Hi, we need a hydraulic bottle jack for lorry drivers and small repair shops. They keep breaking down with a loaded axle and nothing on board that will lift it. It has to lift 16 tonnes (157 kN) through its whole pumped lift, standing on firm ground. Plan for 50,000 a year. It lives in a cab locker or on a workshop floor, so expect rain, mud and knocks.

It must go under a jacking point 255 mm off the ground and pump up at least 125 mm. I also want at least 50 mm of adjustment to meet the load before anyone starts pumping. At full load the hand should push no more than 400 N, and each full stroke should lift at least 0.5 mm. Leave 60 mm under the grip at the bottom of the stroke, so nobody skins their knuckles. With the handle off, the jack has to stand inside a 160 mm square, and no loose piece of the handle can be longer than 250 mm. Keep it to 10 kg with the handle, before oil. It should carry in one hand, and whatever you carry it by must get out of the load's way.

People will abuse it. If they try to lift too much, it should refuse somewhere between 105 and 125% of the rating. If they keep pumping at the top, nothing should break. With half as much again standing on it, anywhere in the lift, it shouldn't take a permanent set. Lowering has to be controllable by hand, with nothing but what comes with the jack.

The designer's answer:

**What 16 tonnes asks of the oil and the hand**

The ram bears 157 kN, and 236 kN in the 150% case. Pressure, hand force and lift per stroke pull against each other, so I settle them together.

A 55 mm bore has 2,376 mm² of area, which gives 66 MPa. A 50 mm bore would need 80 MPa, and 120 MPa in the 150% case, against 99 MPa here. The polyurethane cup seal and its backup ring are bought for 100 MPa, as a 70 MPa cup would do for lifting but not for that case. A 60 mm bore would bring the pressure down to 56 MPa, but widen the cylinder, shell and base.

With a 10 mm plunger the pump force is 157,000 × (10/55)² = 5,190 N. The plunger pin is 23 mm from the lever's pivot and the middle of the hand 345 mm, so the hand pushes 5,190 × 23/345 = 346 N before friction. An 11 mm plunger would need 419 N. The price of the smaller one is pumping time: 18.4 mm of plunger stroke lifts 18.4/30.25 = 0.61 mm, so a full lift takes about 230 strokes.

**Getting the reach into 255 mm**

The base floor, ram foot, top nut and saddle take 23 + 52.5 + 14.6 + 12 = 102 mm of height, and the stroke adds to that. One ram doing all 175 mm of lift and adjustment would close to about 265 mm even without a separate saddle, and the user would have to pump through the adjustment, some 80 strokes. A telescopic second ram would fit, but adds another set of high-pressure seals.

I use one ram with 142 mm of travel and put a Tr36 × 6 extension screw inside it. The screw gives 60 mm more and adds only its saddle to the height. Its lead angle is atan(6/(π × 33)) = 3.3°, small enough to hold by friction. The jack closes to 249 mm.

**Cylinder, ram and reservoir**

The reservoir surrounds the cylinder. A side tank would widen the jack and need its own joints. The space between the 91.4 mm shell bore and the 66.7 mm cylinder holds about 0.4 litre up to the filler, and the ram needs 0.34 litre. The shell sees no pump pressure, so it is deep drawn from 1.9 mm DC01.

The cylinder's hoop stress at the bore is 5.26 × 66 = 347 MPa at the rating and 521 MPa at 150%. At the roots of the bypass grooves, near the top of the lift, 150% brings an estimated 870 MPa. A tube of 700 MPa yield would take a set there, so it is 42CrMo4, bought quenched and tempered to at least 1,000 MPa yield, then threaded and honed. Both cuts go slower in the harder tube. Oil under its end pushes it up with 66 × π/4 × (62.4² − 55²) = 45 kN, which its M65 × 2 thread in the base carries.

The ram is C45, turned, ground and chromed. Its hollow section carries 157,000/859 = 183 MPa. The saddle's seat on its rim carries 510 MPa, and 765 MPa at 150%, so the rim and the saddle's underside are induction hardened. The extension screw is C45 quenched and tempered to at least 430 MPa yield. Wound out, its 28.6 mm neck carries 367 MPa at 150%, above the roughly 305 MPa yield of normalised C45.

Two sintered bushes guide the ram's foot, with the cup between them, and the top nut guides its shank. The bushes are 18 mm long, which guides the ram over 61 mm at full lift. Bushes of 8 mm would leave only 41 mm, and 26 mm of height unused under the jacking point.

**Pumping past the top**

If the ram drove into the top nut at full pressure, the load would pass through the cup and the circlip. A relief hole in the bore would cut the cup's lip. Instead, two round grooves 0.6 mm deep start where the lip arrives at 140 mm of lift. They pass oil round the cup, through slots in the cylinder's end and a drain in the nut, to the reservoir. The solid stop is at 142 mm.

**A lever that lets the plunger run straight**

On a fixed pivot, the plunger pin would swing 23 × (1 − cos 48°) = 7.6 mm sideways. I hang the pivot on two links that rock on the base, leaning no more than about 8°. The plunger bottoming stops the handle 5° below level, and the socket's tail meeting the links stops it at 48°.

At 400 N on the hand, the plunger takes 6 kN and each link 2.8 kN. The links are hardened C45 sheet. They are joggled so that all three joints are equally thick and take the same pivot pin. The socket is two S355 pressings, welded along crown and tail.

A one-piece handle of this reach would be 400 mm long, so it is two nesting tubes, 220 and 225 mm, with a bayonet joint. Bending at 400 N is about 180 MPa in each. The tube's notched end also turns the release screw.

**Valves under the cylinder**

The passages are drilled in the base, which avoids a separate valve block and its high-pressure joints. The inlet and outlet balls close by their own weight. The release and overload valves slope down inwards at 15°. A level bore deep enough to pass under the cylinder would leave no room for the handle tube above the foot plate.

The overload spring gives about 82 N/mm × 3.4 mm = 278 N on a 2.2 mm seat, so it opens at 278/3.8 = 73 MPa. An adjuster sets it, under a coloured cap.

**Making 50,000 a year**

The base is sand-cast ductile iron, with draft from a flat parting and straight drillings under ten diameters deep. The top nut is forged, then threaded and bored in one chucking. Screws, pins and studs are cold headed. Links, bail and socket halves come from press tools, and the bushes and link spacer are sintered. The cap is injection moulded and the filler plug is compression moulded.

Balls, O-rings, cup, backup rings, circlip, clips, dowels, copper washers, strainer and passage plugs are bought.

**Order of assembly**

1. Plug the base's drillings. Fit the inlet and outlet balls, tapping them onto their seats, and the strainer.
2. Fit the overload seat, ball, carrier, spring and adjuster, then the release ball and screw.
3. Screw in the cylinder over its foot seal and lay in the shell gasket.
4. Wind the extension screw into the ram, build up the ram's foot and slide it in.
5. Weld the studs to the shell through the bail. Fit the shell and tighten the top nut to 400 N m. The nut seats metal to metal on the cylinder, so lengths set the squeeze of the shell's seals.
6. Fit barrel, plunger, links and socket. Fill, bleed, set the overload valve, cap it and add the handle.

**Check against the brief**

- **157 kN through the lift: to be tested.** The cylinder, ram and screw hold on paper. The cylinder's thread reliefs, 62.4 mm outside, would see 526 MPa even as a long tube, against 1,000. The saddle's hardened seat and the drilled base need a load test.
- **No set at 150%: to be tested.** In the cylinder, the roots of the bypass grooves reach an estimated 870 MPa, and the thread reliefs 789 MPa even as a long tube, against 1,000. The screw's neck carries 367 MPa against 430, and the ram's hollow section 1.5 × 183 = 274 MPa against roughly 305. The cup sees 99 MPa against its rating of 100. The saddle's seat, at 765 MPa, relies on its hardened faces, and the drilled base has to be tested at this load too.
- **Closed height 255 mm: met**, 249 mm with the bail folded down. Upright, the bail reaches 271.5 mm, so it must be folded before the jack goes under.
- **Pumped lift 125 mm: to be tested.** The geometry gives 140 mm, but the reservoir has no vent, so the pump draws against a growing vacuum. If it starves short of 125 mm, a vent must be added.
- **Adjustment 50 mm: met**, 60 mm.
- **Hand force 400 N: to be tested.** It is 346 N without friction and an estimated 355 to 390 N with it, before any extra drag from the 100 MPa cup.
- **0.5 mm a stroke: to be tested.** The geometry gives 0.61 mm before leakage.
- **60 mm under the grip: to be tested.** About 65 mm is left at the tip after play in the pins and tubes, and bending of the tubes at 400 N takes about 3 mm of that.
- **160 mm square: met**, about 141 by 132 mm.
- **Handle pieces 250 mm: met**, 225 mm at most.
- **10 kg: to be tested.** The estimate is 9.6 kg without oil.
- **Carrying: to be tested.** The bail swings over the saddle and folds down against the shell, below 202 mm and out of the load's way. Upright, it leaves only 21 mm over the saddle for the fingers, and must be made taller if a gloved hand can't carry the jack by it.
- **Refusal at 105 to 125%: to be tested.** The calculated opening is 111%, set on each jack. That is 73 MPa, within the cup's rating.
- **Pumping at the top: to be tested.** It depends on the bypass grooves, which must not be cut shallower than 0.5 mm.
- **Controlled lowering: to be tested** with the release screw under load. The screw is oil-tight for only two turns and can be wound right out, so it still needs a stop.
- **Rain, mud and knocks: to be tested** on the paint, the chrome and the O-ring that wipes the ram.

The weak spot is side load. At full lift the ram is guided over 61 mm, the price of the low closed height, and a shifting axle could still jam or bend it. How much side force it bears there has yet to be worked out.

Release waits for the release screw's stop, for the tests listed above and for one of side load at full lift. For the 150% case, 236 kN is pressed onto the saddle at several heights up to 140 mm and with the screw wound out, and the jack is measured for set. It can't pump the 236 kN itself, as its overload valve opens first.

design.py (build123d, millimetres) builds the pieces and their assembly, and ends with product, the parts list, where each made piece names the folder of its shop programs. Its other words: bodies: what moves as one, the first standing still; joins: how the copies of a body hold; joints: a tree, each at 0 in the pose drawn; after: joints that move first; holds_by: the pair that keeps a setting, or hand, or load; loose: taken away before the rest moves; flexible: thin and springy; stops: copies that meet at the end of a range; loops: pins that close a linkage; springs: their two ends; order: each copy with the way it comes from, and how far; show: about six seconds of the product at work; comes_out: pulls right out; carries: the load of its use; yearly: how many are made in a year; spec: the ratings, loads, sizes and flows of such a product. Part 1 of 2:

FILE: design.py
"""Hydraulic bottle jack, 16 t: closed, with the handle in its socket and the bail upright."""
from math import asin, cos, degrees, hypot, pi, radians, sin, sqrt, tan

from build123d import *


RATED_N, STROKE, SCREW_TRAVEL = 157000, 142, 60
UP = (Align.CENTER, Align.CENTER, Align.MIN)

# Base casting
PLATE_W, PLATE_FRONT, PLATE_R, PLATE_T, RIM_W, DISH = 121, -72, 16, 8.6, 5, 1
PLATE_BACK = 60
COLLAR_D, COLLAR_Z, DRAFT, EDGE_R, WEB_R = 108, 41, 2.5, 2, 7
RIB_W, RIB_Z, RIB_ROOT = 6, 27.5, 50
RIBS = [(-49, 80), (-131, 80), (44, 71), (136, 71)]  # bearing and reach
PUMP_X, PUMP_Y, PUMP_BOSS_D, PUMP_BOSS_Z = 66, 7, 28.5, 46
SIDE_X, SIDE_W, SIDE_Z = 80.5, 20, 26
LUG_T, LUG_R, LUG_FIT, LUG_STEP = 14, 8, 11.2, 20  # the lug runs down to the parting
CHEEK_CUTTER, CHEEK_RUN = 6.35, 19
RELEASE_X, OVERLOAD_X, VALVE_Y, VALVE_Z, VALVE_R, VALVE_TILT, VALVE_DRAFT = -2, 19.5, -61.5, 26, 11.5, 15, 6

# Seats and oil passages in the base; none lies deeper than ten of its diameters
POCKET_Z, WELL_D, WELL_Z, REGISTER_D, REGISTER_L, POCKET_RELIEF = 26, 41, 23, 62.4, 4.5, 3.15
SPIGOT_D, SEAT_D, SEAT_Z, OIL_R, OIL_D, DRAIN_Y = 74, 95.6, 36.4, 40.2, 4, -25
PORT_Z, PORT_THREAD, PORT_PITCH, PORT_TAP = 29.5, 18, 1.5, 14
SUCTION_Y, SUCTION_Z, SUCTION_D, SUCTION_PLUG = PUMP_Y + 3.4, 18.5, 4.3, 5
DROP_Y, DELIVERY_TURN, DELIVERY_D, DELIVERY_PLUG, PLUG_OVER = PUMP_Y - 3.7, 7, 6.4, 7, 0.5  # an expander is PLUG_OVER longer than thick
SMALL_BALL, INLET_D, INLET_THROAT, INLET_Z = 4, 4.8, 3, 27
LARGE_BALL, CAGE_D, THROAT_D, OUTLET_D, OUTLET_X, OUTLET_Z = 6, 6.8, 4.2, 7.4, 25.7, 20.6
RELEASE_BORE, RELEASE_LAND, RELEASE_THREAD, RELEASE_DEPTH = 12, 11.5, 10, 31
OVERLOAD_BORE, OVERLOAD_LAND, OVERLOAD_THREAD, OVERLOAD_D, OVERLOAD_DEPTH, OVERLOAD_THROAT = 15, 13, 14, 12.5, 50, 2.2
SEAT_THREAD, SEAT_PITCH, SEAT_DRILL, SEAT_TAP = 8, 1.25, 6.8, 61
VALVE_PITCH, VALVE_TAP, POINT = 1.5, 25, tan(radians(31))  # POINT: a drill's cone, depth over radius

# Ram and extension screw
RAM_D, RAM_L, RAM_TIP_D, SADDLE_D, SADDLE_H, GRIP_W, GRIP_DEPTH, GRIP_TURN = 50, 214, 45.5, 43, 12, 9.525, 2.2, 55
FOOT_D, CLIP_D, CLIP_Z, CLIP_T, CUP_H, CUP_PLAY, BACKUP_T, BUSH_H = 40, 37.5, 4.15, 1.75, 8, 0.5, 2, 18
TR_D, TR_PITCH, TR_ROOT, TR_MINOR, TR_MAJOR, TR_TIP, TR_NUT_L = 36, 6, 29, 30, 37, 2.1, 46  # Tr36 x 6, ISO 2904
NECK_L, STOP_CORD, STOP_STEP, STOP_ROOT, HOLLOW_D, HOLLOW_L = 9, 2, 27.3, 25.5, 37.5, 114
LOWER_BUSH_Z = CLIP_Z + CLIP_T + 0.1
CUP_Z = LOWER_BUSH_Z + BUSH_H + CUP_PLAY
UPPER_BUSH_Z = CUP_Z + CUP_H + BACKUP_T
FOOT_L, SADDLE_Z, STOP_Z = UPPER_BUSH_Z + BUSH_H, WELL_Z + RAM_L, -TR_NUT_L - SCREW_TRAVEL

# Cylinder, shell and top nut: the nut seats on the cylinder, and the cylinder on the base; their lengths set the squeeze of the shell's seals
BORE, CYL_D, CYL_THREAD, CYL_PITCH, CYL_ROOT, CYL_MINOR, FOOT_THREAD_L, TOP_THREAD_L, RELIEF = 55, 66.675, 65, 2, 62.4, 62.8, 20, 17, 4.15
FOOT_CORD, GLAND_D, GLAND_L, BYPASS_D, BYPASS_DEPTH, DRIVE_W, DRIVE_H = 2, 59.3, 2.7, 6.35, 0.6, 7.938, 2.5
SHELL_D, SHELL_T, SHOULDER_R, NECK_D, NECK_FACING = 95.2, 1.9, 15, 72.4, 0.9
FILLER_D, FILLER_Z, GASKET_T, GASKET_SET, NECK_CORD, NECK_GAP, RECESS_W, RECESS_H = 8, 136, 2, 1.6, 2.5, 0.3, 3.175, 1.7
FLANGE_D, FLANGE_T, HEX_AF, HEX_R, HEX_TURN, NUT_H, FORGE_DRAFT = 81.5, 4.6, 66, 9, 24, 14.6, 5
NUT_PILOT, SKIRT_D, SKIRT_L, NUT_RELIEF, DRAIN_D, DRAIN_Z, WIPER_Z, WIPER_CORD = NECK_D - 0.4, 71, 16.6, 5, 2.5, -3.2, 4.6, 3
NUT_Z, SHELL_Z = WELL_Z + FOOT_L + STROKE, SEAT_Z + GASKET_SET
CYL_L, SHELL_L = NUT_Z - POCKET_Z, NUT_Z - NECK_GAP - SHELL_Z

# Bail
BAIL_W, BAIL_T, BAIL_HALF, BAIL_R, BAIL_H, BAIL_TAIL, BAIL_Z, BAIL_SWING = 15.5, 1.52, 47.9, 4, 81.5, 8.5, 190, 138
STUD_D, STUD_L, STUD_HEAD_D, STUD_DOME, HEAD_T = 5, 2.2, 9, 7.5, 2

# Pump and lever
PLUNGER_D, EYE_D = 10, 11  # the shank is 1 thinner than the eye, to keep the hand's force under 400 N
PIN_D, PIN_HEAD_D, PIN_PLAY, CLIP_GROOVE = 7, 11.5, 0.2, 6
BARREL_L, BARREL_AF, BARREL_CORNERS, BARREL_HEX_L = 50, 19.05, 20.5, 13
BARREL_FLOOR, BARREL_PORT, PORT_RING_T, PLUNGER_GROOVE, PLUNGER_CORD = 3, 3, 1.5, 7, 1.8
SOCKET_T, SOCKET_BORE, SOCKET_GAP, SOCKET_AXIS, SOCKET_BEND = 2.66, 23, 11.6, 27.5, 4
SOCKET_FRONT, CHEEK_REAR, CHEEK_LOW, CHEEK_R = -31, 32, -9, 5
LIP_ROOT, LIP_TOP, LIP_RAKE, LIP_ANGLE, LIP_R = -10, 13, 6.5, 32, 6
TAIL_R, RUN_ON, ROOT_GAP = 2.2, 12, 0.2  # the turned-in tail stops the handle and the links
LINK_L, LINK_W, LINK_T, JOGGLE_Z, JOGGLE_ANGLE, JOGGLE_R = 68, 15, 2.66, 11, 12, 7
CRANK, HANDLE_ANGLE, HANDLE_LOW, HANDLE_HIGH, PIN_Z = 23, 19, -5, 48, 105.3
SPACER_D, SPACER_T = 14, 5.6
LUG_Y, BARREL_Z, GRIP = PUMP_Y + 25, PORT_Z + PORT_RING_T, SOCKET_GAP + 2 * SOCKET_T


def lean(handle):
    """How far the links lean forward with the handle so many degrees over the level."""
    return degrees(asin((LUG_Y - PUMP_Y - CRANK * cos(radians(handle))) / LINK_L))


def pin_rise(handle):
    """The plunger's pin over the base's pin."""
    return LINK_L * cos(radians(lean(handle))) + CRANK * sin(radians(handle))


LINK_Y, LINK_TOP = PUMP_Y + CRANK * cos(radians(HANDLE_ANGLE)), PIN_Z - CRANK * sin(radians(HANDLE_ANGLE))
LINK_LEAN, LUG_Z = lean(HANDLE_ANGLE), PIN_Z - pin_rise(HANDLE_ANGLE)
PLUNGER_L = round(LUG_Z + pin_rise(HANDLE_LOW) - BARREL_Z - BARREL_FLOOR - 0.05, 1)  # tip to pin

# Handle
INNER_D, INNER_T, INNER_L = 22.225, 2.3, 220
HANDLE_HOME = CHEEK_REAR + sqrt(TAIL_R**2 - (TAIL_R - (SOCKET_BORE - INNER_D) / 2) ** 2)  # its end meets the socket's tail
OUTER_D, OUTER_T, OUTER_L, OVERLAP = 17.2, 1.8, 225, 45
SLOT_W, SLOT_L, SLOT_HALF, SLOT_TURN, SMALL_PIN, HANDLE_PIN_L = 4, 7, 3, 43, 3, 20
BAYONET_TURN, PIN_SEAT = 18.5, SMALL_PIN - 0.03
NOTCH_L = 6  # takes the release screw's cross pin

# Valve parts; z runs into the base from the face of the boss
RELEASE_HEAD, CROSS_PIN_Z, CROSS_PIN_L, CROSS_PIN_TURN, CAP_OUT, CAP_IN, CAP_T = 9.5, -6, 22, 30, 6, 4.5, 1.2
RING_CORD, RING_GROOVE, RELEASE_RING_Z, ADJUSTER_Z, ADJUSTER_RING_Z = 1.5, 2.15, 4.7, 5, 7.5
SPRING_D, SPRING_WIRE, SPRING_COILS, SPRING_Z, SPRING_L, SPRING_FREE = 11.2, 2.2, 4, 20, 18, 21.4  # opens at 73 MPa
SEAT_TOP, SEAT_END, SEAT_HEAD_D, SEAT_KEY, SEAT_FLOOR, FUNNEL_L, SEAT_WASHER_T = 41.5, 58, 12, 5, 47.5, 3, 1


def seated(ball, bore, throat):
    """How far past the end of a drilled bore a ball's centre lies, when it sits on the throat."""
    return (bore - throat) / 2 * POINT - sqrt(ball**2 - throat**2) / 2


INLET_BALL_Z = INLET_Z - seated(SMALL_BALL, INLET_D, INLET_THROAT)
OUTLET_BALL_Z = OUTLET_Z - seated(LARGE_BALL, OUTLET_D, THROAT_D)
RELEASE_BALL_Z = RELEASE_DEPTH + seated(LARGE_BALL, CAGE_D, THROAT_D)
OVERLOAD_BALL_Z = SEAT_FLOOR + seated(SMALL_BALL, OVERLOAD_THROAT, OVERLOAD_THROAT)
INWARD = Vector(0, cos(radians(VALVE_TILT)), -sin(radians(VALVE_TILT)))
RELEASE, OVERLOAD = (Plane((x, VALVE_Y, VALVE_Z), x_dir=(1, 0, 0), z_dir=INWARD) for x in (RELEASE_X, OVERLOAD_X))


def half_section(profile):
    """The sketch of a round piece from its (diameter, z) corners."""
    with BuildSketch(Plane.XZ) as sketch:
        Polygon(*[(d / 2, z) for d, z in profile], align=None)
    return sketch.sketch


def ring(inner, outer, height):
    with BuildPart() as piece:
        with BuildSketch():
            Circle(outer / 2)
            Circle(inner / 2, mode=Mode.SUBTRACT)
        extrude(amount=height)
    return piece.part


def drilled(at, along, d, depth):
    """The room that a twist drill leaves: full diameter to depth, then its point."""
    with BuildPart() as hole:
        revolve(half_section([(0, -3), (d, -3), (d, depth), (0, depth + d / 2 * POINT)]))
    return Plane(at, z_dir=along) * hole.part


def valve_z(y):
    return VALVE_Z - (y - VALVE_Y) * tan(radians(VALVE_TILT))


def valve_depth(y):
    return (y - VALVE_Y) / cos(radians(VALVE_TILT))


def delivery_y(x):
    return DROP_Y + (x - PUMP_X) * tan(radians(DELIVERY_TURN))


DOWN, ACROSS = (0, 0, -1), (-1, 0, 0)
SUCTION_X, OUTLET_Y, DELIVERY_Z = sqrt(OIL_R**2 - SUCTION_Y**2), delivery_y(OUTLET_X), valve_z(delivery_y(OVERLOAD_X))
SUCTION = Plane((SIDE_X, SUCTION_Y, SUCTION_Z), z_dir=ACROSS)
DELIVERY = Plane((SIDE_X - 0.3, delivery_y(SIDE_X), DELIVERY_Z), z_dir=Vector(ACROSS).rotate(Axis.Z, DELIVERY_TURN))
RETURNS = [(x, -sqrt(OIL_R**2 - x**2)) for x in (RELEASE_X, OVERLOAD_X)]
# Drillings from above: x, y, diameter, and the level they reach
UPRIGHT_HOLES = {
    "inlet cage": (PUMP_X, SUCTION_Y, INLET_D, INLET_Z),
    "inlet throat": (PUMP_X, SUCTION_Y, INLET_THROAT, SUCTION_Z),
    "delivery drop": (PUMP_X, DROP_Y, OIL_D, DELIVERY_Z),
    "outlet cage": (OUTLET_X, OUTLET_Y, OUTLET_D, OUTLET_Z),  # the cylinder's end overhangs it, and keeps the ball in
    "outlet throat": (OUTLET_X, OUTLET_Y, THROAT_D, DELIVERY_Z),
    "cylinder drain": (RELEASE_X, DRAIN_Y, OIL_D, valve_z(DRAIN_Y) - 2),
    "suction hole": (SUCTION_X, SUCTION_Y, OIL_D, SUCTION_Z),
    "release return": (*RETURNS[0], OIL_D, valve_z(RETURNS[0][1])),
    "overload return": (*RETURNS[1], OIL_D, valve_z(RETURNS[1][1])),
}
# Stepped drillings from the side: mouth, and the diameter and depth of each step; each expander is set against the first step
SIDE_HOLES = {
    "suction": (SUCTION, [(SUCTION_PLUG, SUCTION_PLUG + PLUG_OVER), (SUCTION_D, SIDE_X - SUCTION_X - 0.5)]),
    "delivery": (DELIVERY, [(DELIVERY_PLUG, DELIVERY_PLUG + PLUG_OVER), (DELIVERY_D, SIDE_X - OVERLOAD_X - 2.5)]),
    "release": (RELEASE, [(RELEASE_BORE + 2, 1), (RELEASE_BORE, RELEASE_LAND), (RELEASE_THREAD - VALVE_PITCH, VALVE_TAP + 2.5), (CAGE_D, RELEASE_DEPTH), (THROAT_D, valve_depth(DRAIN_Y))]),
    "overload": (OVERLOAD, [(OVERLOAD_BORE + 1.5, 1.5), (OVERLOAD_BORE, OVERLOAD_LAND), (SEAT_DRILL, SEAT_TAP + 2)]),
}
RELIEF_Z = POCKET_Z + REGISTER_L  # below the thread's relief, the register centres the cylinder and takes its O-ring
POCKET = [(CYL_THREAD + 1, PUMP_BOSS_Z), (CYL_THREAD, PUMP_BOSS_Z - 0.5), (CYL_THREAD, RELIEF_Z + POCKET_RELIEF), (CYL_THREAD + 1, RELIEF_Z + POCKET_RELIEF), (CYL_THREAD + 1, RELIEF_Z),
          (CYL_MINOR, RELIEF_Z), (REGISTER_D, RELIEF_Z - 0.5), (REGISTER_D, POCKET_Z), (WELL_D, POCKET_Z), (WELL_D, WELL_Z)]


def arch(width, height, draft=DRAFT):
    """A round-topped outline that stands on the parting with draft."""
    r, a = width / 2, radians(draft)
    foot, shoulder = r / cos(a) + (height - r) * tan(a), (r * cos(a), height - r + r * sin(a))
    with BuildSketch() as outline:
        with BuildLine():
            Polyline(shoulder, (foot, 0), (-foot, 0), (-shoulder[0], shoulder[1]))
            ThreePointArc(shoulder, (0, height), (-shoulder[0], shoulder[1]))
        make_face()
    return outline.sketch


def foot_plate():
    with BuildPart() as plate:
        with BuildSketch() as outline:
            with Locations((0, (PLATE_FRONT + PLATE_BACK) / 2)):
                RectangleRounded(PLATE_W, PLATE_BACK - PLATE_FRONT, PLATE_R)
        extrude(amount=PLATE_T, taper=2 * DRAFT)
        fillet(plate.edges().group_by(Axis.Z)[-1], EDGE_R)
        with BuildSketch(Plane.XY.offset(PLATE_T)):
            offset(outline.sketch, -RIM_W)
        extrude(amount=-DISH, taper=65, mode=Mode.SUBTRACT)
    return plate.part


def collar_with_valve_boss():
    """Both stand on the dished floor of the plate, and blend into it and into each other."""
    floor = PLATE_T - DISH
    with BuildPart() as collar:
        for x in (RELEASE_X, OVERLOAD_X):
            with BuildSketch(Plane.XZ.offset(COLLAR_D / 4)):
                with Locations((x, 0)):
                    add(arch(2 * VALVE_R, VALVE_Z + VALVE_R))
            extrude(amount=-PLATE_FRONT - COLLAR_D / 4)
        split(bisect_by=Plane((0, VALVE_Y, VALVE_Z), z_dir=Vector(0, 1, 0).rotate(Axis.X, -VALVE_DRAFT)))
        fillet(collar.edges().filter_by(Axis.Y).filter_by_position(Axis.X, RELEASE_X, OVERLOAD_X).sort_by(Axis.Z)[-1], 3 * EDGE_R)
        fillet(collar.faces().sort_by(Axis.Y)[0].edges().filter_by_position(Axis.Z, 1, COLLAR_Z), EDGE_R)
        with BuildSketch():
            Circle(COLLAR_D / 2)
        extrude(amount=COLLAR_Z, taper=DRAFT)
        fillet(collar.edges().group_by(Axis.Z)[-1], 1)
        fillet([e for e in collar.edges().filter_by(GeomType.BSPLINE) if abs(hypot(e.center().X, e.center().Y) + e.center().Z * tan(radians(DRAFT)) - COLLAR_D / 2) < 0.01], 1.5)
        Cylinder(COLLAR_D, floor, align=UP)
        fillet(collar.faces().filter_by(Axis.Z).sort_by(Axis.Z)[1].inner_wires()[0].edges(), EDGE_R)
        split(bisect_by=Plane.XY.offset(floor + 0.05))
        with BuildSketch(Plane.XY.offset(floor + 0.05)):
            add(collar.faces().sort_by(Axis.Z)[0].moved(Pos(Z=-floor - 0.05)))
        extrude(amount=-1)
    return collar.part


def pump_boss(stock):
    with BuildPart() as boss:
        with BuildSketch(Plane.YZ.offset(PUMP_X)):  # the passages are drilled from this side
            with Locations((PUMP_Y, 0)):
                add(arch(SIDE_W, SIDE_Z))
        extrude(amount=PUMP_BOSS_D)
        split(bisect_by=Plane((SIDE_X, 0, SUCTION_Z), z_dir=Vector(ACROSS).rotate(Axis.Y, -1.2)))
        fillet(boss.faces().sort_by(Axis.X)[-1].edges().filter_by_position(Axis.Z, 1, SIDE_Z), 1)
        with BuildSketch() as web:  # the web blends it into the collar
            Circle(COLLAR_D / 2 - 0.4)
            with Locations((PUMP_X, PUMP_Y)):
                Circle(PUMP_BOSS_D / 2 - 0.4)
            fillet(web.vertices().filter_by(lambda v: abs(v.Y - PUMP_Y) < PUMP_BOSS_D / 2 and COLLAR_D / 2 - 3 < v.X < PUMP_X and abs(v.Y) > 0.01), WEB_R)
        extrude(amount=COLLAR_Z - 0.8, taper=DRAFT)
        with BuildSketch():
            with Locations((PUMP_X, PUMP_Y)):
                Circle(PUMP_BOSS_D / 2)
        extrude(amount=PUMP_BOSS_Z + stock, taper=DRAFT)
    return boss.part


def link_lug():
    with BuildPart() as lug:
        with BuildSketch(Plane.YZ.offset(PUMP_X)):
            with Locations((LUG_Y, 0)):
                add(arch(2 * LUG_R, LUG_Z + LUG_R, 1.2))
            Polygon((PUMP_Y, 0), (LUG_Y, 0), (LUG_Y, LUG_Z + LUG_R), (PUMP_Y, LUG_Z + LUG_R), align=None)
        extrude(amount=LUG_T / 2, both=True)
        draft(lug.faces().filter_by(Axis.X), Plane.XY, 1.2)
    return lug.part


def rib(reach):
    with BuildPart() as web:
        with BuildSketch(Plane.YZ.offset(RIB_ROOT)):
            add(arch(RIB_W, RIB_Z))
        fall = Vector(reach - RIB_ROOT, 0, PLATE_T - DISH - RIB_Z - 0.5)
        extrude(amount=fall.length, dir=fall)
        split(bisect_by=Plane.XY.offset(1))
    return web.part


def base_casting(stock=0):
    """The base as it leaves the sand, with stock on the pump boss and the spigot."""
    with BuildPart() as casting:
        add([foot_plate(), collar_with_valve_boss(), pump_boss(stock), link_lug()])
        for bearing, reach in RIBS:
            add(rib(reach), rotation=(0, 0, bearing))
        with BuildSketch(Plane.XY.offset(COLLAR_Z)):
            Circle(SPIGOT_D / 2 + 3)
        extrude(amount=PUMP_BOSS_Z + stock - COLLAR_Z, taper=2 * DRAFT)
        fillet(casting.edges(Select.LAST).filter_by(GeomType.CIRCLE).sort_by(Axis.Z)[0], EDGE_R)
    return casting.part


def make_base():
    with BuildPart() as base:
        add(base_casting())
        revolve(half_section([(0, PUMP_BOSS_Z), *POCKET, (0, WELL_Z)]), mode=Mode.SUBTRACT)
        with Locations((0, 0, SEAT_Z)):  # the reservoir's floor and the shell's seat
            add(ring(SPIGOT_D, SEAT_D, PUMP_BOSS_Z), mode=Mode.SUBTRACT)
        with Locations((PUMP_X, PUMP_Y, PUMP_BOSS_Z)):
            Hole((PORT_THREAD - PORT_PITCH) / 2, PUMP_BOSS_Z - PORT_Z)
            Hole(PORT_THREAD / 2, PORT_TAP)
        add([drilled((x, y, PUMP_BOSS_Z), DOWN, d, PUMP_BOSS_Z - z) for x, y, d, z in UPRIGHT_HOLES.values()], mode=Mode.SUBTRACT)
        add([drilled(mouth.origin, mouth.z_dir, *step) for mouth, steps in SIDE_HOLES.values() for step in steps], mode=Mode.SUBTRACT)
        for valve, d, depth in ((RELEASE, RELEASE_THREAD, VALVE_TAP), (OVERLOAD, OVERLOAD_THREAD, VALVE_TAP), (OVERLOAD, OVERLOAD_D, OVERLOAD_DEPTH), (OVERLOAD, SEAT_THREAD, SEAT_TAP)):
            with Locations(valve):
                Cylinder(d / 2, depth, align=UP, mode=Mode.SUBTRACT)
        with BuildSketch(Plane.XY.offset(LUG_STEP)):  # the lug's cheeks are milled for the links
            with Locations(*[(PUMP_X + side * (LUG_FIT + CHEEK_CUTTER) / 2, LUG_Y) for side in (-1, 1)]):
                SlotCenterToCenter(CHEEK_RUN, CHEEK_CUTTER, rotation=90)
        extrude(amount=PUMP_BOSS_Z, mode=Mode.SUBTRACT)
        with Locations(Plane.YZ.shift_origin((0, LUG_Y, LUG_Z)).offset(PUMP_X)):
            Cylinder((PIN_D + PIN_PLAY) / 2, 2 * LUG_T, mode=Mode.SUBTRACT)
    return base.part


def thread_end(length):
    return [(CYL_THREAD, length), (CYL_ROOT, length), (CYL_ROOT, length + RELIEF), (CYL_D, length + RELIEF)]

CYL_FOOT = [(GLAND_D - 0.7, 0), (GLAND_D, 1), (GLAND_D, GLAND_L), (REGISTER_D - 0.08, GLAND_L), (REGISTER_D - 0.08, REGISTER_L + 0.5), (CYL_THREAD, REGISTER_L + 2), *thread_end(FOOT_THREAD_L)]
CYL_TOP = [(d, CYL_L - z) for d, z in [(CYL_ROOT - 0.6, 0), (CYL_ROOT - 0.6, 1), (CYL_THREAD, 2.6), *thread_end(TOP_THREAD_L)]]
CYL_LEAD = [(BORE + 1.6, CYL_L), (BORE, CYL_L - 3)]
BYPASS_X, BYPASS_Z = (BORE - BYPASS_D) / 2 + BYPASS_DEPTH, WELL_Z + CUP_Z + 1 + STROKE - POCKET_Z

def make_cylinder():
    with BuildPart() as cylinder:
        revolve(half_section([(BORE, 0), *CYL_FOOT, *CYL_TOP[::-1], *CYL_LEAD]))
        with Locations((BYPASS_X, 0, BYPASS_Z), (-BYPASS_X, 0, BYPASS_Z)):  # two round grooves, too narrow and deep for the cup to fill, let oil past it in the last 2 of the stroke
            Sphere(BYPASS_D / 2, rotation=(0, 0, 90), mode=Mode.SUBTRACT)
            Cylinder(BYPASS_D / 2, CYL_L, rotation=(0, 0, 90), align=UP, mode=Mode.SUBTRACT)
        with Locations((0, 0, CYL_L - DRIVE_H)):  # the slots take a spanner, and lead that oil to the nut's drain
            Box(CYL_D, DRIVE_W, DRIVE_H, align=UP, mode=Mode.SUBTRACT)
    return cylinder.part


def drawn_cup(d, r, low, top):
    with BuildPart() as cup:
        with Locations((0, 0, low)):
            Cylinder(d / 2, top - low, align=UP)
        fillet(cup.edges().sort_by(Axis.Z)[-1], r)
    return cup.part


CUP_TOP = SHELL_L + NECK_FACING + SHOULDER_R - sqrt(SHOULDER_R**2 - (NECK_D / 2 - SHELL_D / 2 + SHOULDER_R) ** 2)


def make_shell():
    with BuildPart() as shell:
        add(drawn_cup(SHELL_D, SHOULDER_R, 0, CUP_TOP))
        add(drawn_cup(SHELL_D - 2 * SHELL_T, SHOULDER_R - SHELL_T, 0, CUP_TOP - SHELL_T), mode=Mode.SUBTRACT)
        Hole(NECK_D / 2, CUP_TOP)
        split(bisect_by=Plane.XY.offset(SHELL_L), keep=Keep.BOTTOM)
        with Locations(Plane((0, 0, FILLER_Z), z_dir=(0, 1, 0))):
            Cylinder(FILLER_D / 2, SHELL_D, align=UP, mode=Mode.SUBTRACT)
    return shell.part


LOWER_GASKET = (SEAT_D - 9, SEAT_D - 0.2)


def make_lower_gasket():
    return ring(*LOWER_GASKET, GASKET_T)


def make_filler_plug():  # z = 0 on the shell
    with BuildPart() as plug:
        neck, wall = FILLER_D + 0.8, SHELL_T + 0.3
        revolve(half_section([(0, 2.5), (12, 2.5), (14, 1.5), (14, 0), (neck, 0), (neck, -wall), (neck + 1.2, -wall - 0.6), (FILLER_D - 1, -wall - 3), (4, -wall - 3), (3.6, -0.5), (0, -0.5)]))
    return plug.part


GUIDE_D, WIPER_D = RAM_D + 0.12, RAM_D + 5
SKIRT = [(SKIRT_D - 1, -SKIRT_L), (SKIRT_D, 0.5 - SKIRT_L), (SKIRT_D, -NUT_RELIEF - 1), (NUT_PILOT, -NUT_RELIEF), (NUT_PILOT, 0)]
NUT_BORE = [(CYL_THREAD + 1, -SKIRT_L), (CYL_THREAD, 0.5 - SKIRT_L), (CYL_THREAD, -NUT_RELIEF), (CYL_THREAD + 1, -NUT_RELIEF), (CYL_THREAD + 1, 0),
            (GUIDE_D + 1, 0), (GUIDE_D, 1), (GUIDE_D, WIPER_Z - RELIEF / 2), (WIPER_D, WIPER_Z - RELIEF / 2), (WIPER_D, WIPER_Z + RELIEF / 2), (GUIDE_D, WIPER_Z + RELIEF / 2), (GUIDE_D, NUT_H - 0.6), (GUIDE_D + 1.2, NUT_H)]


def nut_head():
    """The forged flange and hexagon."""
    with BuildPart() as head:
        with BuildSketch():
            Circle(FLANGE_D / 2)
        extrude(amount=FLANGE_T, taper=FORGE_DRAFT)
        fillet(head.edges().sort_by(Axis.Z)[-1], 1.5)
        with BuildSketch(Plane.XY.offset(FLANGE_T)) as outline:
            RegularPolygon(HEX_AF / 2, 6, major_radius=False)
            fillet(outline.vertices(), HEX_R)
        extrude(amount=NUT_H - FLANGE_T, taper=FORGE_DRAFT)
        fillet(head.faces().filter_by(Axis.Z).sort_by(Axis.Z)[1].inner_wires()[0].edges(), 1.2)
        revolve(half_section([(HEX_AF - 3, NUT_H), (FLANGE_D, NUT_H), (FLANGE_D, NUT_H - (FLANGE_D - HEX_AF + 3) / 2 * tan(radians(30)))]), mode=Mode.SUBTRACT)
    return head.part


def make_top_nut():  # z = 0 under the flange
    with BuildPart() as nut:
        add(nut_head())
        revolve(half_section([(0, 0), (0, -SKIRT_L), *SKIRT]))
        add(ring(NUT_PILOT, NUT_PILOT + 2 * RECESS_W, RECESS_H), mode=Mode.SUBTRACT)  # for the shell's O-ring
        revolve(half_section([(0, -SKIRT_L), *NUT_BORE, (0, NUT_H)]), mode=Mode.SUBTRACT)
        with Locations(Plane.YZ.shift_origin((0, 0, DRAIN_Z))):  # drains the room over the piston
            Cylinder(DRAIN_D / 2, FLANGE_D, align=UP, mode=Mode.SUBTRACT)
    return nut.part


def thread_grooves(root_d, crest_d, top, turns):
    """The turns of a right-handed trapezoidal groove, down from the level at which its middle crosses +x."""
    over = (crest_d - root_d) / 2 + (0.3 if crest_d > root_d else -0.3)
    wide = TR_TIP / 2 + abs(over) * tan(radians(15))
    with BuildPart() as turn:
        with BuildLine():
            Helix(TR_PITCH, TR_PITCH, root_d / 2)
        with BuildSketch(Plane.XZ):
            Polygon((root_d / 2, -TR_TIP / 2), (root_d / 2 + over, -wide), (root_d / 2 + over, wide), (root_d / 2, TR_TIP / 2), align=None)
        sweep(is_frenet=True)
    return [Pos(Z=top - TR_PITCH * (k + 1)) * turn.part for k in range(turns)]


FOOT_FIT = FOOT_D - 0.05
RAM_FOOT = [(FOOT_FIT - 1.2, 0), (FOOT_FIT, 1), (FOOT_FIT, CLIP_Z), (CLIP_D, CLIP_Z), (CLIP_D, LOWER_BUSH_Z), (FOOT_FIT, LOWER_BUSH_Z), (FOOT_FIT, FOOT_L), (RAM_D, FOOT_L)]
RAM_TIP = [(RAM_TIP_D, RAM_L), (RAM_D, RAM_L - 4)]
RAM_HOLLOW = [(TR_MAJOR + 0.5, RAM_L), (TR_MINOR, RAM_L - 3.75), (TR_MINOR, RAM_L - TR_NUT_L), (HOLLOW_D, RAM_L - TR_NUT_L), (HOLLOW_D, RAM_L - HOLLOW_L)]


def make_ram():
    with BuildPart() as ram:
        revolve(half_section([(0, 0), *RAM_FOOT, *RAM_TIP[::-1], *RAM_HOLLOW, (0, RAM_L - HOLLOW_L)]))
        for groove in thread_grooves(TR_MAJOR, TR_MINOR, RAM_L + TR_PITCH / 2, TR_NUT_L // TR_PITCH + 2):
            add(groove, mode=Mode.SUBTRACT)
    return ram.part


PILOT_D, UNDERCUT_D, SCREW_END = TR_ROOT - 0.1, TR_ROOT - 0.4, STOP_Z - STOP_CORD - 3.5
SADDLE = [(SADDLE_D - 3, SADDLE_H), (SADDLE_D, SADDLE_H - 1.5), (SADDLE_D, 0.3), (SADDLE_D - 0.6, 0)]
# The stop ring sinks into the deep groove on its way in; pulled outward, it stands on the step and cannot close
STOP_GROOVE = [(PILOT_D, STOP_Z - STOP_CORD), (STOP_STEP, STOP_Z - STOP_CORD), (STOP_STEP, STOP_Z), (STOP_ROOT, STOP_Z), (STOP_ROOT, STOP_Z + RING_GROOVE), (PILOT_D, STOP_Z + RING_GROOVE)]
SHANK = [(PILOT_D - 2, SCREW_END), (PILOT_D, SCREW_END + 1), *STOP_GROOVE, (PILOT_D, STOP_Z + 3), (TR_D, STOP_Z + 6.5), (TR_D, -NECK_L), (UNDERCUT_D, -NECK_L), (UNDERCUT_D, 0)]


def make_extension_screw():  # z = 0 under the saddle
    with BuildPart() as screw:
        revolve(half_section([(0, SCREW_END), *SHANK, *SADDLE[::-1], (0, SADDLE_H)]))
        for groove in thread_grooves(TR_ROOT, TR_D, -TR_PITCH, -STOP_Z // TR_PITCH):
            add(groove, mode=Mode.SUBTRACT)
        for plane in (Plane.XZ, Plane.YZ):  # crossed grooves that grip the load
            with BuildSketch(plane):
                with Locations((0, SADDLE_H - GRIP_DEPTH + GRIP_W / 2)):
                    Circle(GRIP_W / 2)
            extrude(amount=SADDLE_D, both=True, mode=Mode.SUBTRACT)
    return screw.part


BUSH = (FOOT_D + 0.1, BORE - 0.15)


def make_guide_bush():  # one under the cup guides the ram; one over it backs the seal and meets the top nut
    return ring(*BUSH, BUSH_H)


def make_cup_seal():  # lips down, drawn free
    with BuildPart() as cup:
        mid = (FOOT_D + BORE) / 2
        revolve(half_section([(FOOT_D, CUP_H), (FOOT_D - 1.7, 1), (FOOT_D, 0), (mid - 3, 0), (mid - 1, CUP_H / 2), (mid + 1, CUP_H / 2), (mid + 3, 0), (BORE, 0), (BORE + 1.6, 1), (BORE, CUP_H)]))
    return cup.part


def open_ring(inner, outer, height, gap):
    with BuildPart() as clip:
        add(ring(inner, outer, height))
        Box(outer, gap, 2 * height, align=(Align.MIN, Align.CENTER, Align.CENTER), mode=Mode.SUBTRACT)
    return clip.part


def o_ring(bore, cord):
    with BuildPart() as seal:
        Torus((bore + cord) / 2, cord / 2)
    return seal.part


def ball(d):
    with BuildPart() as sphere:
        Sphere(d / 2)
    return sphere.part


def dowel(d, length):
    with BuildPart() as pin:
        Cylinder(d / 2, length, align=UP)
        chamfer(pin.edges().filter_by(GeomType.CIRCLE), d / 10)
    return pin.part


STOP_R, STOP_ARC = (STOP_STEP + 0.1 + STOP_CORD) / 2, 320


def make_stop_ring():  # springs open under the ram's thread
    with BuildPart() as wire:
        with BuildSketch(Plane.XZ):
            with Locations((STOP_R, 0)):
                Circle(STOP_CORD / 2)
        revolve(revolution_arc=STOP_ARC)
    return wire.part


BAIL_HOLE = STUD_D + 0.3


def make_bail():  # the origin lies between its pivots
    with BuildPart() as bail:
        with BuildSketch(Plane.XZ) as hoop:
            for grow, mode in ((BAIL_T, Mode.ADD), (0, Mode.SUBTRACT)):
                with Locations((0, BAIL_H - BAIL_T + grow)):
                    RectangleRounded(2 * (BAIL_HALF + grow), 2 * BAIL_H, BAIL_R + grow, align=(Align.CENTER, Align.MAX), mode=mode)
        extrude(amount=BAIL_W / 2, both=True)
        split(bisect_by=Plane.XY.offset(-BAIL_TAIL))
        fillet(bail.edges().filter_by(Axis.X).group_by(Axis.Z)[0], BAIL_R)
        with Locations(Plane.YZ):
            Hole(BAIL_HOLE / 2, BAIL_H)
    return bail.part


def headed(d, length, head_d):
    """A flat head on z = 0 with its chamfered shank below."""
    return [(0, HEAD_T), (head_d - 1.6, HEAD_T), (head_d, HEAD_T - 0.8), (head_d, 0), (d, 0), (d, 0.5 - length), (d - 1, -length), (0, -length)]


STUD = headed(STUD_D, STUD_L, STUD_HEAD_D)
PIN_L, PIN_GROOVE_Z = GRIP + 3.2, -GRIP - 0.5
PIN = headed(PIN_D, PIN_L, PIN_HEAD_D)


def make_bail_stud():  # the chamfer leaves room for the weld's flash
    with BuildPart() as stud:
        revolve(half_section(STUD))
        with Locations((0, 0, HEAD_T - STUD_DOME)):
            Sphere(STUD_DOME, mode=Mode.INTERSECT)
    return stud.part


def make_pivot_pin():
    with BuildPart() as pin:
        revolve(half_section(PIN))
        with Locations((0, 0, PIN_GROOVE_Z - 0.75)):  # for an E-clip, DIN 6799
            add(ring(CLIP_GROOVE, PIN_HEAD_D, 0.75), mode=Mode.SUBTRACT)
    return pin.part


def make_link_spacer():  # holds the links apart
    return ring(PIN_D + PIN_PLAY, SPACER_D, SPACER_T)


BARREL_NOSE, BARREL_NECK = PORT_THREAD - 2, PUMP_BOSS_Z - BARREL_Z + 0.5
BARREL = [(BARREL_NOSE, 0), (BARREL_NOSE, 4.5), (PORT_THREAD, 5.5), (PORT_THREAD, BARREL_NECK), (BARREL_NOSE, BARREL_NECK), (BARREL_NOSE, BARREL_NECK + 1.5), (PORT_THREAD, BARREL_NECK + 1.5),
          (PORT_THREAD, BARREL_L - BARREL_HEX_L - 1), (BARREL_CORNERS, BARREL_L - BARREL_HEX_L + 1), (BARREL_CORNERS, BARREL_L - 1.5), (BARREL_AF - 0.5, BARREL_L)]
BARREL_BORE = [(PLUNGER_D + 1.6, BARREL_L), (PLUNGER_D, BARREL_L - 1.5), (PLUNGER_D, BARREL_FLOOR + 0.8), (PLUNGER_D - 0.2, BARREL_FLOOR + 0.8), (PLUNGER_D - 0.2, BARREL_FLOOR), (BARREL_PORT, BARREL_FLOOR), (BARREL_PORT, 0)]


def make_pump_barrel():
    with BuildPart() as barrel:
        with BuildSketch():
            RegularPolygon(BARREL_AF / 2, 6, major_radius=False)
        extrude(amount=BARREL_L)
        revolve(half_section([*BARREL, *BARREL_BORE]), mode=Mode.INTERSECT)
    return barrel.part


PLUNGER_FIT, SEAL_Z, SEAL_W, PLUNGER_BACKUP, EYE = PLUNGER_D - 0.04, 3, 3.8, 1.3, 8.5
PLUNGER = [(PLUNGER_FIT - 1.2, 0), (PLUNGER_FIT, 1.5), (PLUNGER_FIT, SEAL_Z), (PLUNGER_GROOVE, SEAL_Z), (PLUNGER_GROOVE, SEAL_Z + SEAL_W), (PLUNGER_FIT, SEAL_Z + SEAL_W),
           (PLUNGER_FIT, PLUNGER_L - EYE + 1), (EYE_D, PLUNGER_L - EYE + 2), (EYE_D, PLUNGER_L + EYE - 0.5), (EYE_D - 1, PLUNGER_L + EYE)]


def make_plunger():
    with BuildPart() as plunger:
        revolve(half_section([(0, 0), *PLUNGER, (0, PLUNGER_L + EYE)]))
        with Locations(Plane.YZ.shift_origin((0, 0, PLUNGER_L))):
            Hole((PIN_D + PIN_PLAY) / 2, EYE_D)
    return plunger.part


def bent_strip(start, heading, thickness, runs):
    """The section of a bent sheet from its middle line: a run is a length, or a bend (inside radius, degrees to the left)."""
    at, way = Vector(start), Vector(1, 0).rotate(Axis.Z, heading)
    with BuildSketch() as section:
        with BuildLine():
            for run in runs:
                step = JernArc(at, way, run[0] + thickness / 2, run[1]) if isinstance(run, tuple) else Line(at, at + way * run)
                at, way = step @ 1, step % 1
        trace(line_width=thickness)
    return section.sketch


def joggle(offset, angle, radius, thickness):
    """The straight between two opposite bends that set a sheet over by offset."""
    return (offset - (2 * radius + thickness) * (1 - cos(radians(angle)))) / sin(radians(angle))


def socket_form(grow):
    """The room in the right half of the socket, grown by so much and run on past its edges."""
    front, rear, cheek = SOCKET_FRONT - RUN_ON, CHEEK_REAR + TAIL_R + grow, SOCKET_GAP / 2 + grow
    root = LIP_ROOT - grow * tan(radians(LIP_ANGLE / 2))
    with BuildPart() as form:
        with BuildSketch(Plane.XY.offset(SOCKET_AXIS)) as plan:  # the cheek, pinched into a lip at the front
            Polygon((-RUN_ON, front), (grow, front), (grow, root - SOCKET_GAP / 2 / tan(radians(LIP_ANGLE))), (cheek, root), (cheek, rear), (-RUN_ON, rear), align=None)
            fillet(plan.vertices().sort_by(Axis.Y)[3], LIP_R + grow)
            fillet(plan.vertices().sort_by(Axis.Y)[2], LIP_R + SOCKET_T - grow)
        extrude(amount=CHEEK_LOW - RUN_ON - SOCKET_AXIS)
        with BuildSketch(Plane.XZ.offset(-rear)):
            SlotCenterPoint((-SOCKET_BORE, SOCKET_AXIS), (0, SOCKET_AXIS), SOCKET_BORE + 2 * grow)
        extrude(amount=rear - front)
        split(bisect_by=Plane.YZ.offset(-RUN_ON))
        neck = form.edges().filter_by_position(Axis.Z, LIP_TOP, SOCKET_AXIS - SOCKET_BORE / 3).filter_by_position(Axis.X, -0.1, cheek + 0.1).filter_by_position(Axis.Y, front + 1, rear - 1)
        fillet(neck, SOCKET_BEND + SOCKET_T - grow)
        fillet(form.faces().sort_by(Axis.Y)[-1].edges().filter_by_position(Axis.X, -RUN_ON + 1, SOCKET_BORE).filter_by_position(Axis.Z, CHEEK_LOW, 2 * SOCKET_AXIS), TAIL_R + grow)
    return form.part


def link_edge(y):
    """The level at which the socket's tail meets the links, at the top of the stroke."""
    swing = radians(HANDLE_HIGH + lean(HANDLE_HIGH))
    return (LINK_W / 2 + 0.15 - (y - CRANK) * cos(swing)) / sin(swing)


SOCKET_REAR = CHEEK_REAR + TAIL_R + SOCKET_T


def make_right_socket():
    with BuildPart() as half:
        add(socket_form(SOCKET_T))
        add(socket_form(0), mode=Mode.SUBTRACT)
        with BuildSketch(Plane.YZ) as side:
            Polygon((SOCKET_FRONT + LIP_RAKE, CHEEK_LOW), (CHEEK_REAR, CHEEK_LOW), (CHEEK_REAR, link_edge(CHEEK_REAR)), (SOCKET_REAR + 1, link_edge(SOCKET_REAR + 1)),
                    (SOCKET_REAR + 1, 2 * SOCKET_AXIS), (SOCKET_FRONT, 2 * SOCKET_AXIS), (SOCKET_FRONT, LIP_TOP), align=None)
            for end, radius in ((-1, CHEEK_R), (0, EDGE_R)):
                fillet(side.vertices().group_by(Axis.Y)[0].sort_by(Axis.X)[end], radius)
            with Locations((0, 0), (CRANK, 0)):
                Circle((PIN_D + PIN_PLAY) / 2, mode=Mode.SUBTRACT)
        extrude(amount=SOCKET_BORE, mode=Mode.INTERSECT)
        with Locations((0, SOCKET_FRONT, SOCKET_AXIS), (0, 0, CHEEK_LOW)):  # for the weld along crown and tail
            Box(ROOT_GAP, SOCKET_REAR - SOCKET_FRONT, SOCKET_AXIS - CHEEK_LOW, align=(Align.CENTER, Align.MIN, Align.MIN), mode=Mode.SUBTRACT)
    return half.part


def make_left_socket():
    return mirror(make_right_socket(), Plane.YZ)


LINK_X = SOCKET_GAP / 2 - 0.1 - LINK_T / 2
LINK_SET = GRIP / 2 - LINK_T / 2 - LINK_X
LINK_RUN = joggle(LINK_SET, JOGGLE_ANGLE, JOGGLE_R, LINK_T)


def make_link():  # the origin is the middle of the lower pin
    with BuildPart() as link:
        with BuildSketch(Plane.XZ):
            add(bent_strip((LINK_X + LINK_SET, -LINK_W), 90, LINK_T, [LINK_W + JOGGLE_Z, (JOGGLE_R, JOGGLE_ANGLE), LINK_RUN, (JOGGLE_R, -JOGGLE_ANGLE), LINK_L]))
        extrude(amount=LINK_W, both=True)
        with BuildSketch(Plane.YZ):
            SlotCenterPoint((0, LINK_L / 2), (0, 0), LINK_W)
            with Locations((0, 0), (0, LINK_L)):
                Circle((PIN_D + PIN_PLAY) / 2, mode=Mode.SUBTRACT)
        extrude(amount=GRIP, mode=Mode.INTERSECT)
    return link.part


BAYONET = [(-SLOT_W, SLOT_HALF), (SLOT_L, SLOT_HALF), (SLOT_L, -SLOT_HALF)]


def make_inner_handle():  # along x from its mouth, with the bayonet slot on top
    with BuildPart() as tube:
        add(ring(INNER_D - 2 * INNER_T, INNER_D, INNER_L), rotation=(0, 90, 0))
        with BuildSketch():
            for a, b in zip(BAYONET, BAYONET[1:]):
                SlotCenterPoint((Vector(a) + Vector(b)) / 2, b, SLOT_W)
        extrude(amount=INNER_D, mode=Mode.SUBTRACT)
        with BuildSketch():
            SlotCenterPoint((INNER_L, 0), (INNER_L - NOTCH_L + SLOT_W / 2, 0), SLOT_W)
        extrude(amount=INNER_D, both=True, mode=Mode.SUBTRACT)
    return tube.part


def make_outer_handle():  # along x, with the pin at the origin
    with BuildPart() as tube:
        with Locations((OVERLAP - SLOT_L - OUTER_L, 0, 0)):
            add(ring(OUTER_D - 2 * OUTER_T, OUTER_D, OUTER_L), rotation=(0, 90, 0))
        Hole(PIN_SEAT / 2, OUTER_D)
    return tube.part


def with_seal_groove(d, z):
    return [(d - 0.15, z - RING_GROOVE / 2), (d - 2.4, z - RING_GROOVE / 2), (d - 2.4, z + RING_GROOVE / 2), (d - 0.15, z + RING_GROOVE / 2)]


RELEASE_RUN, OVERLOAD_RUN = RELEASE_LAND - 1.5, OVERLOAD_LAND - 2  # the screws' threads end here, and leave room to turn further in
RELEASE_NEST = RELEASE_BALL_Z - LARGE_BALL / 2 / sin(radians(60))  # the tip holds the ball in a cone of 120 degrees
RELEASE_TIP = RELEASE_NEST + 2 * tan(radians(30))

RELEASE_SCREW = [(RELEASE_BORE - 1.75, -RELEASE_HEAD), (RELEASE_BORE - 0.15, 0.8 - RELEASE_HEAD), *with_seal_groove(RELEASE_BORE, RELEASE_RING_Z), (RELEASE_BORE - 0.15, RELEASE_RUN - 3), (RELEASE_THREAD, RELEASE_RUN - 2),
                 (RELEASE_THREAD, VALVE_TAP - 3), (LARGE_BALL, VALVE_TAP - 1), (LARGE_BALL, RELEASE_TIP), (4, RELEASE_TIP), (0, RELEASE_NEST)]


def make_release_screw():
    with BuildPart() as screw:
        revolve(half_section([(0, -RELEASE_HEAD), *RELEASE_SCREW]))
        with Locations(Plane.YZ.shift_origin((0, 0, CROSS_PIN_Z))):
            Hole(PIN_SEAT / 2, RELEASE_BORE)
    return screw.part


KEY_AF, KEY_DEPTH = 6, 4
ADJUSTER = [(OVERLOAD_BORE - 1.15, ADJUSTER_Z), (OVERLOAD_BORE - 0.15, ADJUSTER_Z + 0.5), *with_seal_groove(OVERLOAD_BORE, ADJUSTER_RING_Z), (OVERLOAD_BORE - 0.15, OVERLOAD_RUN - 1.5), (OVERLOAD_THREAD, OVERLOAD_RUN - 1),
            (OVERLOAD_THREAD, SPRING_Z - 1), (OVERLOAD_THREAD - 2, SPRING_Z)]


def make_overload_adjuster():
    with BuildPart() as screw:
        revolve(half_section([(0, ADJUSTER_Z), *ADJUSTER, (0, SPRING_Z)]))
        with BuildSketch(Plane.XY.offset(ADJUSTER_Z)):
            RegularPolygon(KEY_AF / 2, 6, major_radius=False)
        extrude(amount=KEY_DEPTH, mode=Mode.SUBTRACT)
    return screw.part


# The seat's head crushes a copper washer, and its funnel leads the ball into the hexagon socket and onto the throat
SEAT_SHOULDER = OVERLOAD_DEPTH - SEAT_WASHER_T
FUNNEL = [(SEAT_KEY, SEAT_TOP + FUNNEL_L), (SEAT_HEAD_D - 1, SEAT_TOP)]
SEAT = [(SEAT_HEAD_D - 0.4, SEAT_TOP), (SEAT_HEAD_D, SEAT_TOP + 0.4), (SEAT_HEAD_D, SEAT_SHOULDER), (SEAT_THREAD, SEAT_SHOULDER), (SEAT_THREAD, SEAT_END - 0.7), (SEAT_THREAD - 1.4, SEAT_END)]


def make_overload_seat():  # screwed in, as no drill so fine reaches this deep into the base
    with BuildPart() as seat:
        revolve(half_section([(OVERLOAD_THROAT, SEAT_TOP + FUNNEL_L), *FUNNEL, *SEAT, (OVERLOAD_THROAT, SEAT_END)]))
        with BuildSketch(Plane.XY.offset(SEAT_TOP)):
            RegularPolygon(SEAT_KEY / 2, 6, major_radius=False)
        extrude(amount=SEAT_FLOOR - SEAT_TOP, mode=Mode.SUBTRACT)
    return seat.part


CARRIER_STEM, CARRIER_L, CARRIER_T = 6.35, 10, 2.5
CARRIER_NEST = OVERLOAD_BALL_Z - SMALL_BALL / 2 / sin(radians(60)) - SPRING_Z - SPRING_L  # the nose holds the ball in a cone of 120 degrees
CARRIER_TIP = CARRIER_NEST + 1.5 * tan(radians(30))
CARRIER = [(0, -CARRIER_L), (CARRIER_STEM - 1, -CARRIER_L), (CARRIER_STEM, 0.5 - CARRIER_L), (CARRIER_STEM, 0), (SPRING_D, 0), (SPRING_D, CARRIER_T), (CARRIER_STEM, CARRIER_T),
           (SMALL_BALL + 0.5, CARRIER_TIP), (3, CARRIER_TIP), (0, CARRIER_NEST)]


def make_ball_carrier():  # z = 0 under the spring
    with BuildPart() as carrier:
        revolve(half_section(CARRIER))
    return carrier.part


CAP_D, BARB_D, BARB_Z = OVERLOAD_BORE + 0.1, OVERLOAD_BORE + 0.4, CAP_IN - 1


def make_cap():
    with BuildPart() as cap:
        with BuildSketch(Plane.XY.offset(BARB_Z)):
            Circle(CAP_D / 2)
        extrude(amount=-BARB_Z - CAP_OUT, taper=0.6)
        fillet(cap.edges().sort_by(Axis.Z)[0], CAP_T)
        revolve(half_section([(0, BARB_Z - 0.3), (CAP_D - 0.3, BARB_Z - 0.3), (BARB_D, BARB_Z), (OVERLOAD_BORE - 0.4, CAP_IN), (0, CAP_IN)]))  # the barb
        with BuildSketch(Plane.XY.offset(CAP_IN)):
            Circle(CAP_D / 2 - CAP_T)
        extrude(amount=CAP_T - CAP_IN - CAP_OUT, taper=1, mode=Mode.SUBTRACT)
        fillet(cap.faces().filter_by(Axis.Z).sort_by(Axis.Z)[1].edges(), CAP_T / 2)
    return cap.part


def expander(d):  # spread in its hole by its own ball, which is left out
    with BuildPart() as plug:
        Cylinder(d / 2 + 0.03, d + PLUG_OVER, align=UP)
    return plug.part


def make_strainer():  # stands on the reservoir's floor; its mesh is left out
    with BuildPart() as sleeve:
        revolve(half_section([(OIL_D - 0.6, -5), (OIL_D + 0.06, -5), (OIL_D + 0.06, 0), (5.5, 0), (5.5, 8), (4.9, 8), (4.9, 0.3), (OIL_D - 0.6, 0.3)]))
    return sleeve.part


def make_e_clip():
    return open_ring(CLIP_GROOVE, 12, 0.7, 5.3)


def make_overload_spring():
    return ring(SPRING_D - 2 * SPRING_WIRE, SPRING_D, SPRING_L)


ON_RAM, TO_RIGHT = Pos(Z=WELL_Z), Rot(Y=90)
ON_SOCKET = Pos(PUMP_X, PUMP_Y, PIN_Z) * Rot(X=-HANDLE_ANGLE)
ON_LINK = Pos(PUMP_X, LUG_Y, LUG_Z) * Rot(X=LINK_LEAN)
ON_HANDLE = ON_SOCKET * Pos(0, HANDLE_HOME - INNER_L, SOCKET_AXIS) * Rot(Y=SLOT_TURN) * Rot(Z=90)
ON_PLUNGER = Pos(PUMP_X, PUMP_Y, PIN_Z - PLUNGER_L)
ON_RELEASE, ON_OVERLOAD = RELEASE.location * Rot(Z=CROSS_PIN_TURN - 90), OVERLOAD.location
PIVOTS = [Pos(PUMP_X, y, z) * TO_RIGHT for y, z in ((PUMP_Y, PIN_Z), (LUG_Y, LUG_Z), (LINK_Y, LINK_TOP))]

if __name__ == "__main__":
    small_ball, large_ball, bush = ball(SMALL_BALL), ball(LARGE_BALL), make_guide_bush()
    link, stud, pin, clip = make_link(), make_bail_stud(), make_pivot_pin(), make_e_clip()
    assembly = Compound(children=[
        Location() * make_base(),  # Base-1
        DELIVERY.location * expander(DELIVERY_PLUG),  # Passage plug-1
        SUCTION.location * expander(SUCTION_PLUG),  # Suction plug-1
        Pos(SUCTION_X, SUCTION_Y, SEAT_Z) * make_strainer(),  # Strainer-1
        Pos(PUMP_X, SUCTION_Y, INLET_BALL_Z) * small_ball,  # Inlet ball-1
        Pos(OUTLET_X, OUTLET_Y, OUTLET_BALL_Z) * large_ball,  # Outlet ball-1
        ON_RELEASE * Pos(Z=RELEASE_BALL_Z) * large_ball,  # Release ball-1
        ON_RELEASE * make_release_screw(),  # Release screw-1
        ON_RELEASE * Pos(Z=RELEASE_RING_Z) * o_ring(9.5, RING_CORD),  # Release O-ring-1
        ON_RELEASE * Pos(-CROSS_PIN_L / 2, 0, CROSS_PIN_Z) * TO_RIGHT * dowel(SMALL_PIN, CROSS_PIN_L),  # Cross pin-1
        ON_OVERLOAD * Pos(Z=SEAT_SHOULDER) * ring(SEAT_THREAD + 0.2, SEAT_HEAD_D - 0.5, SEAT_WASHER_T),  # Seat washer-1
        ON_OVERLOAD * make_overload_seat(),  # Overload seat-1
        ON_OVERLOAD * Pos(Z=OVERLOAD_BALL_Z) * small_ball,  # Overload ball-1
        ON_OVERLOAD * Pos(Z=SPRING_Z + SPRING_L) * make_ball_carrier(),  # Ball carrier-1
        ON_OVERLOAD * Pos(Z=SPRING_Z) * make_overload_spring(),  # Overload spring-1
        ON_OVERLOAD * make_overload_adjuster(),  # Overload adjuster-1
        ON_OVERLOAD * Pos(Z=ADJUSTER_RING_Z) * o_ring(12.5, RING_CORD),  # Adjuster O-ring-1
        ON_OVERLOAD * make_cap(),  # Cap-1
        Pos(Z=POCKET_Z + GLAND_L / 2) * o_ring(59, FOOT_CORD),  # Foot ring-1
        Pos(Z=POCKET_Z) * make_cylinder(),  # Cylinder-1
        Pos(Z=SEAT_Z) * make_lower_gasket(),  # Lower gasket-1
        Pos(Z=SHELL_Z) * make_shell(),  # Shell-1
        Pos(Z=NUT_Z + (RECESS_H - NECK_GAP) / 2) * o_ring(NUT_PILOT, NECK_CORD),  # Shell O-ring-1
        Pos(Z=NUT_Z) * Rot(Z=HEX_TURN) * make_top_nut(),  # Top nut-1
        Pos(Z=NUT_Z + WIPER_Z) * o_ring(WIPER_D - 2 * WIPER_CORD, WIPER_CORD),  # Ram O-ring-1
        Pos(0, SHELL_D / 2, SHELL_Z + FILLER_Z) * Rot(X=-90) * make_filler_plug(),  # Filler plug-1
        Pos(Z=BAIL_Z) * make_bail(),  # Bail-1
        *[Rot(Z=turn) * Pos(SHELL_D / 2 + STUD_L, 0, BAIL_Z) * TO_RIGHT * stud for turn in (0, 180)],  # Bail stud
        ON_RAM * Rot(Z=GRIP_TURN) * make_ram(),  # Ram-1
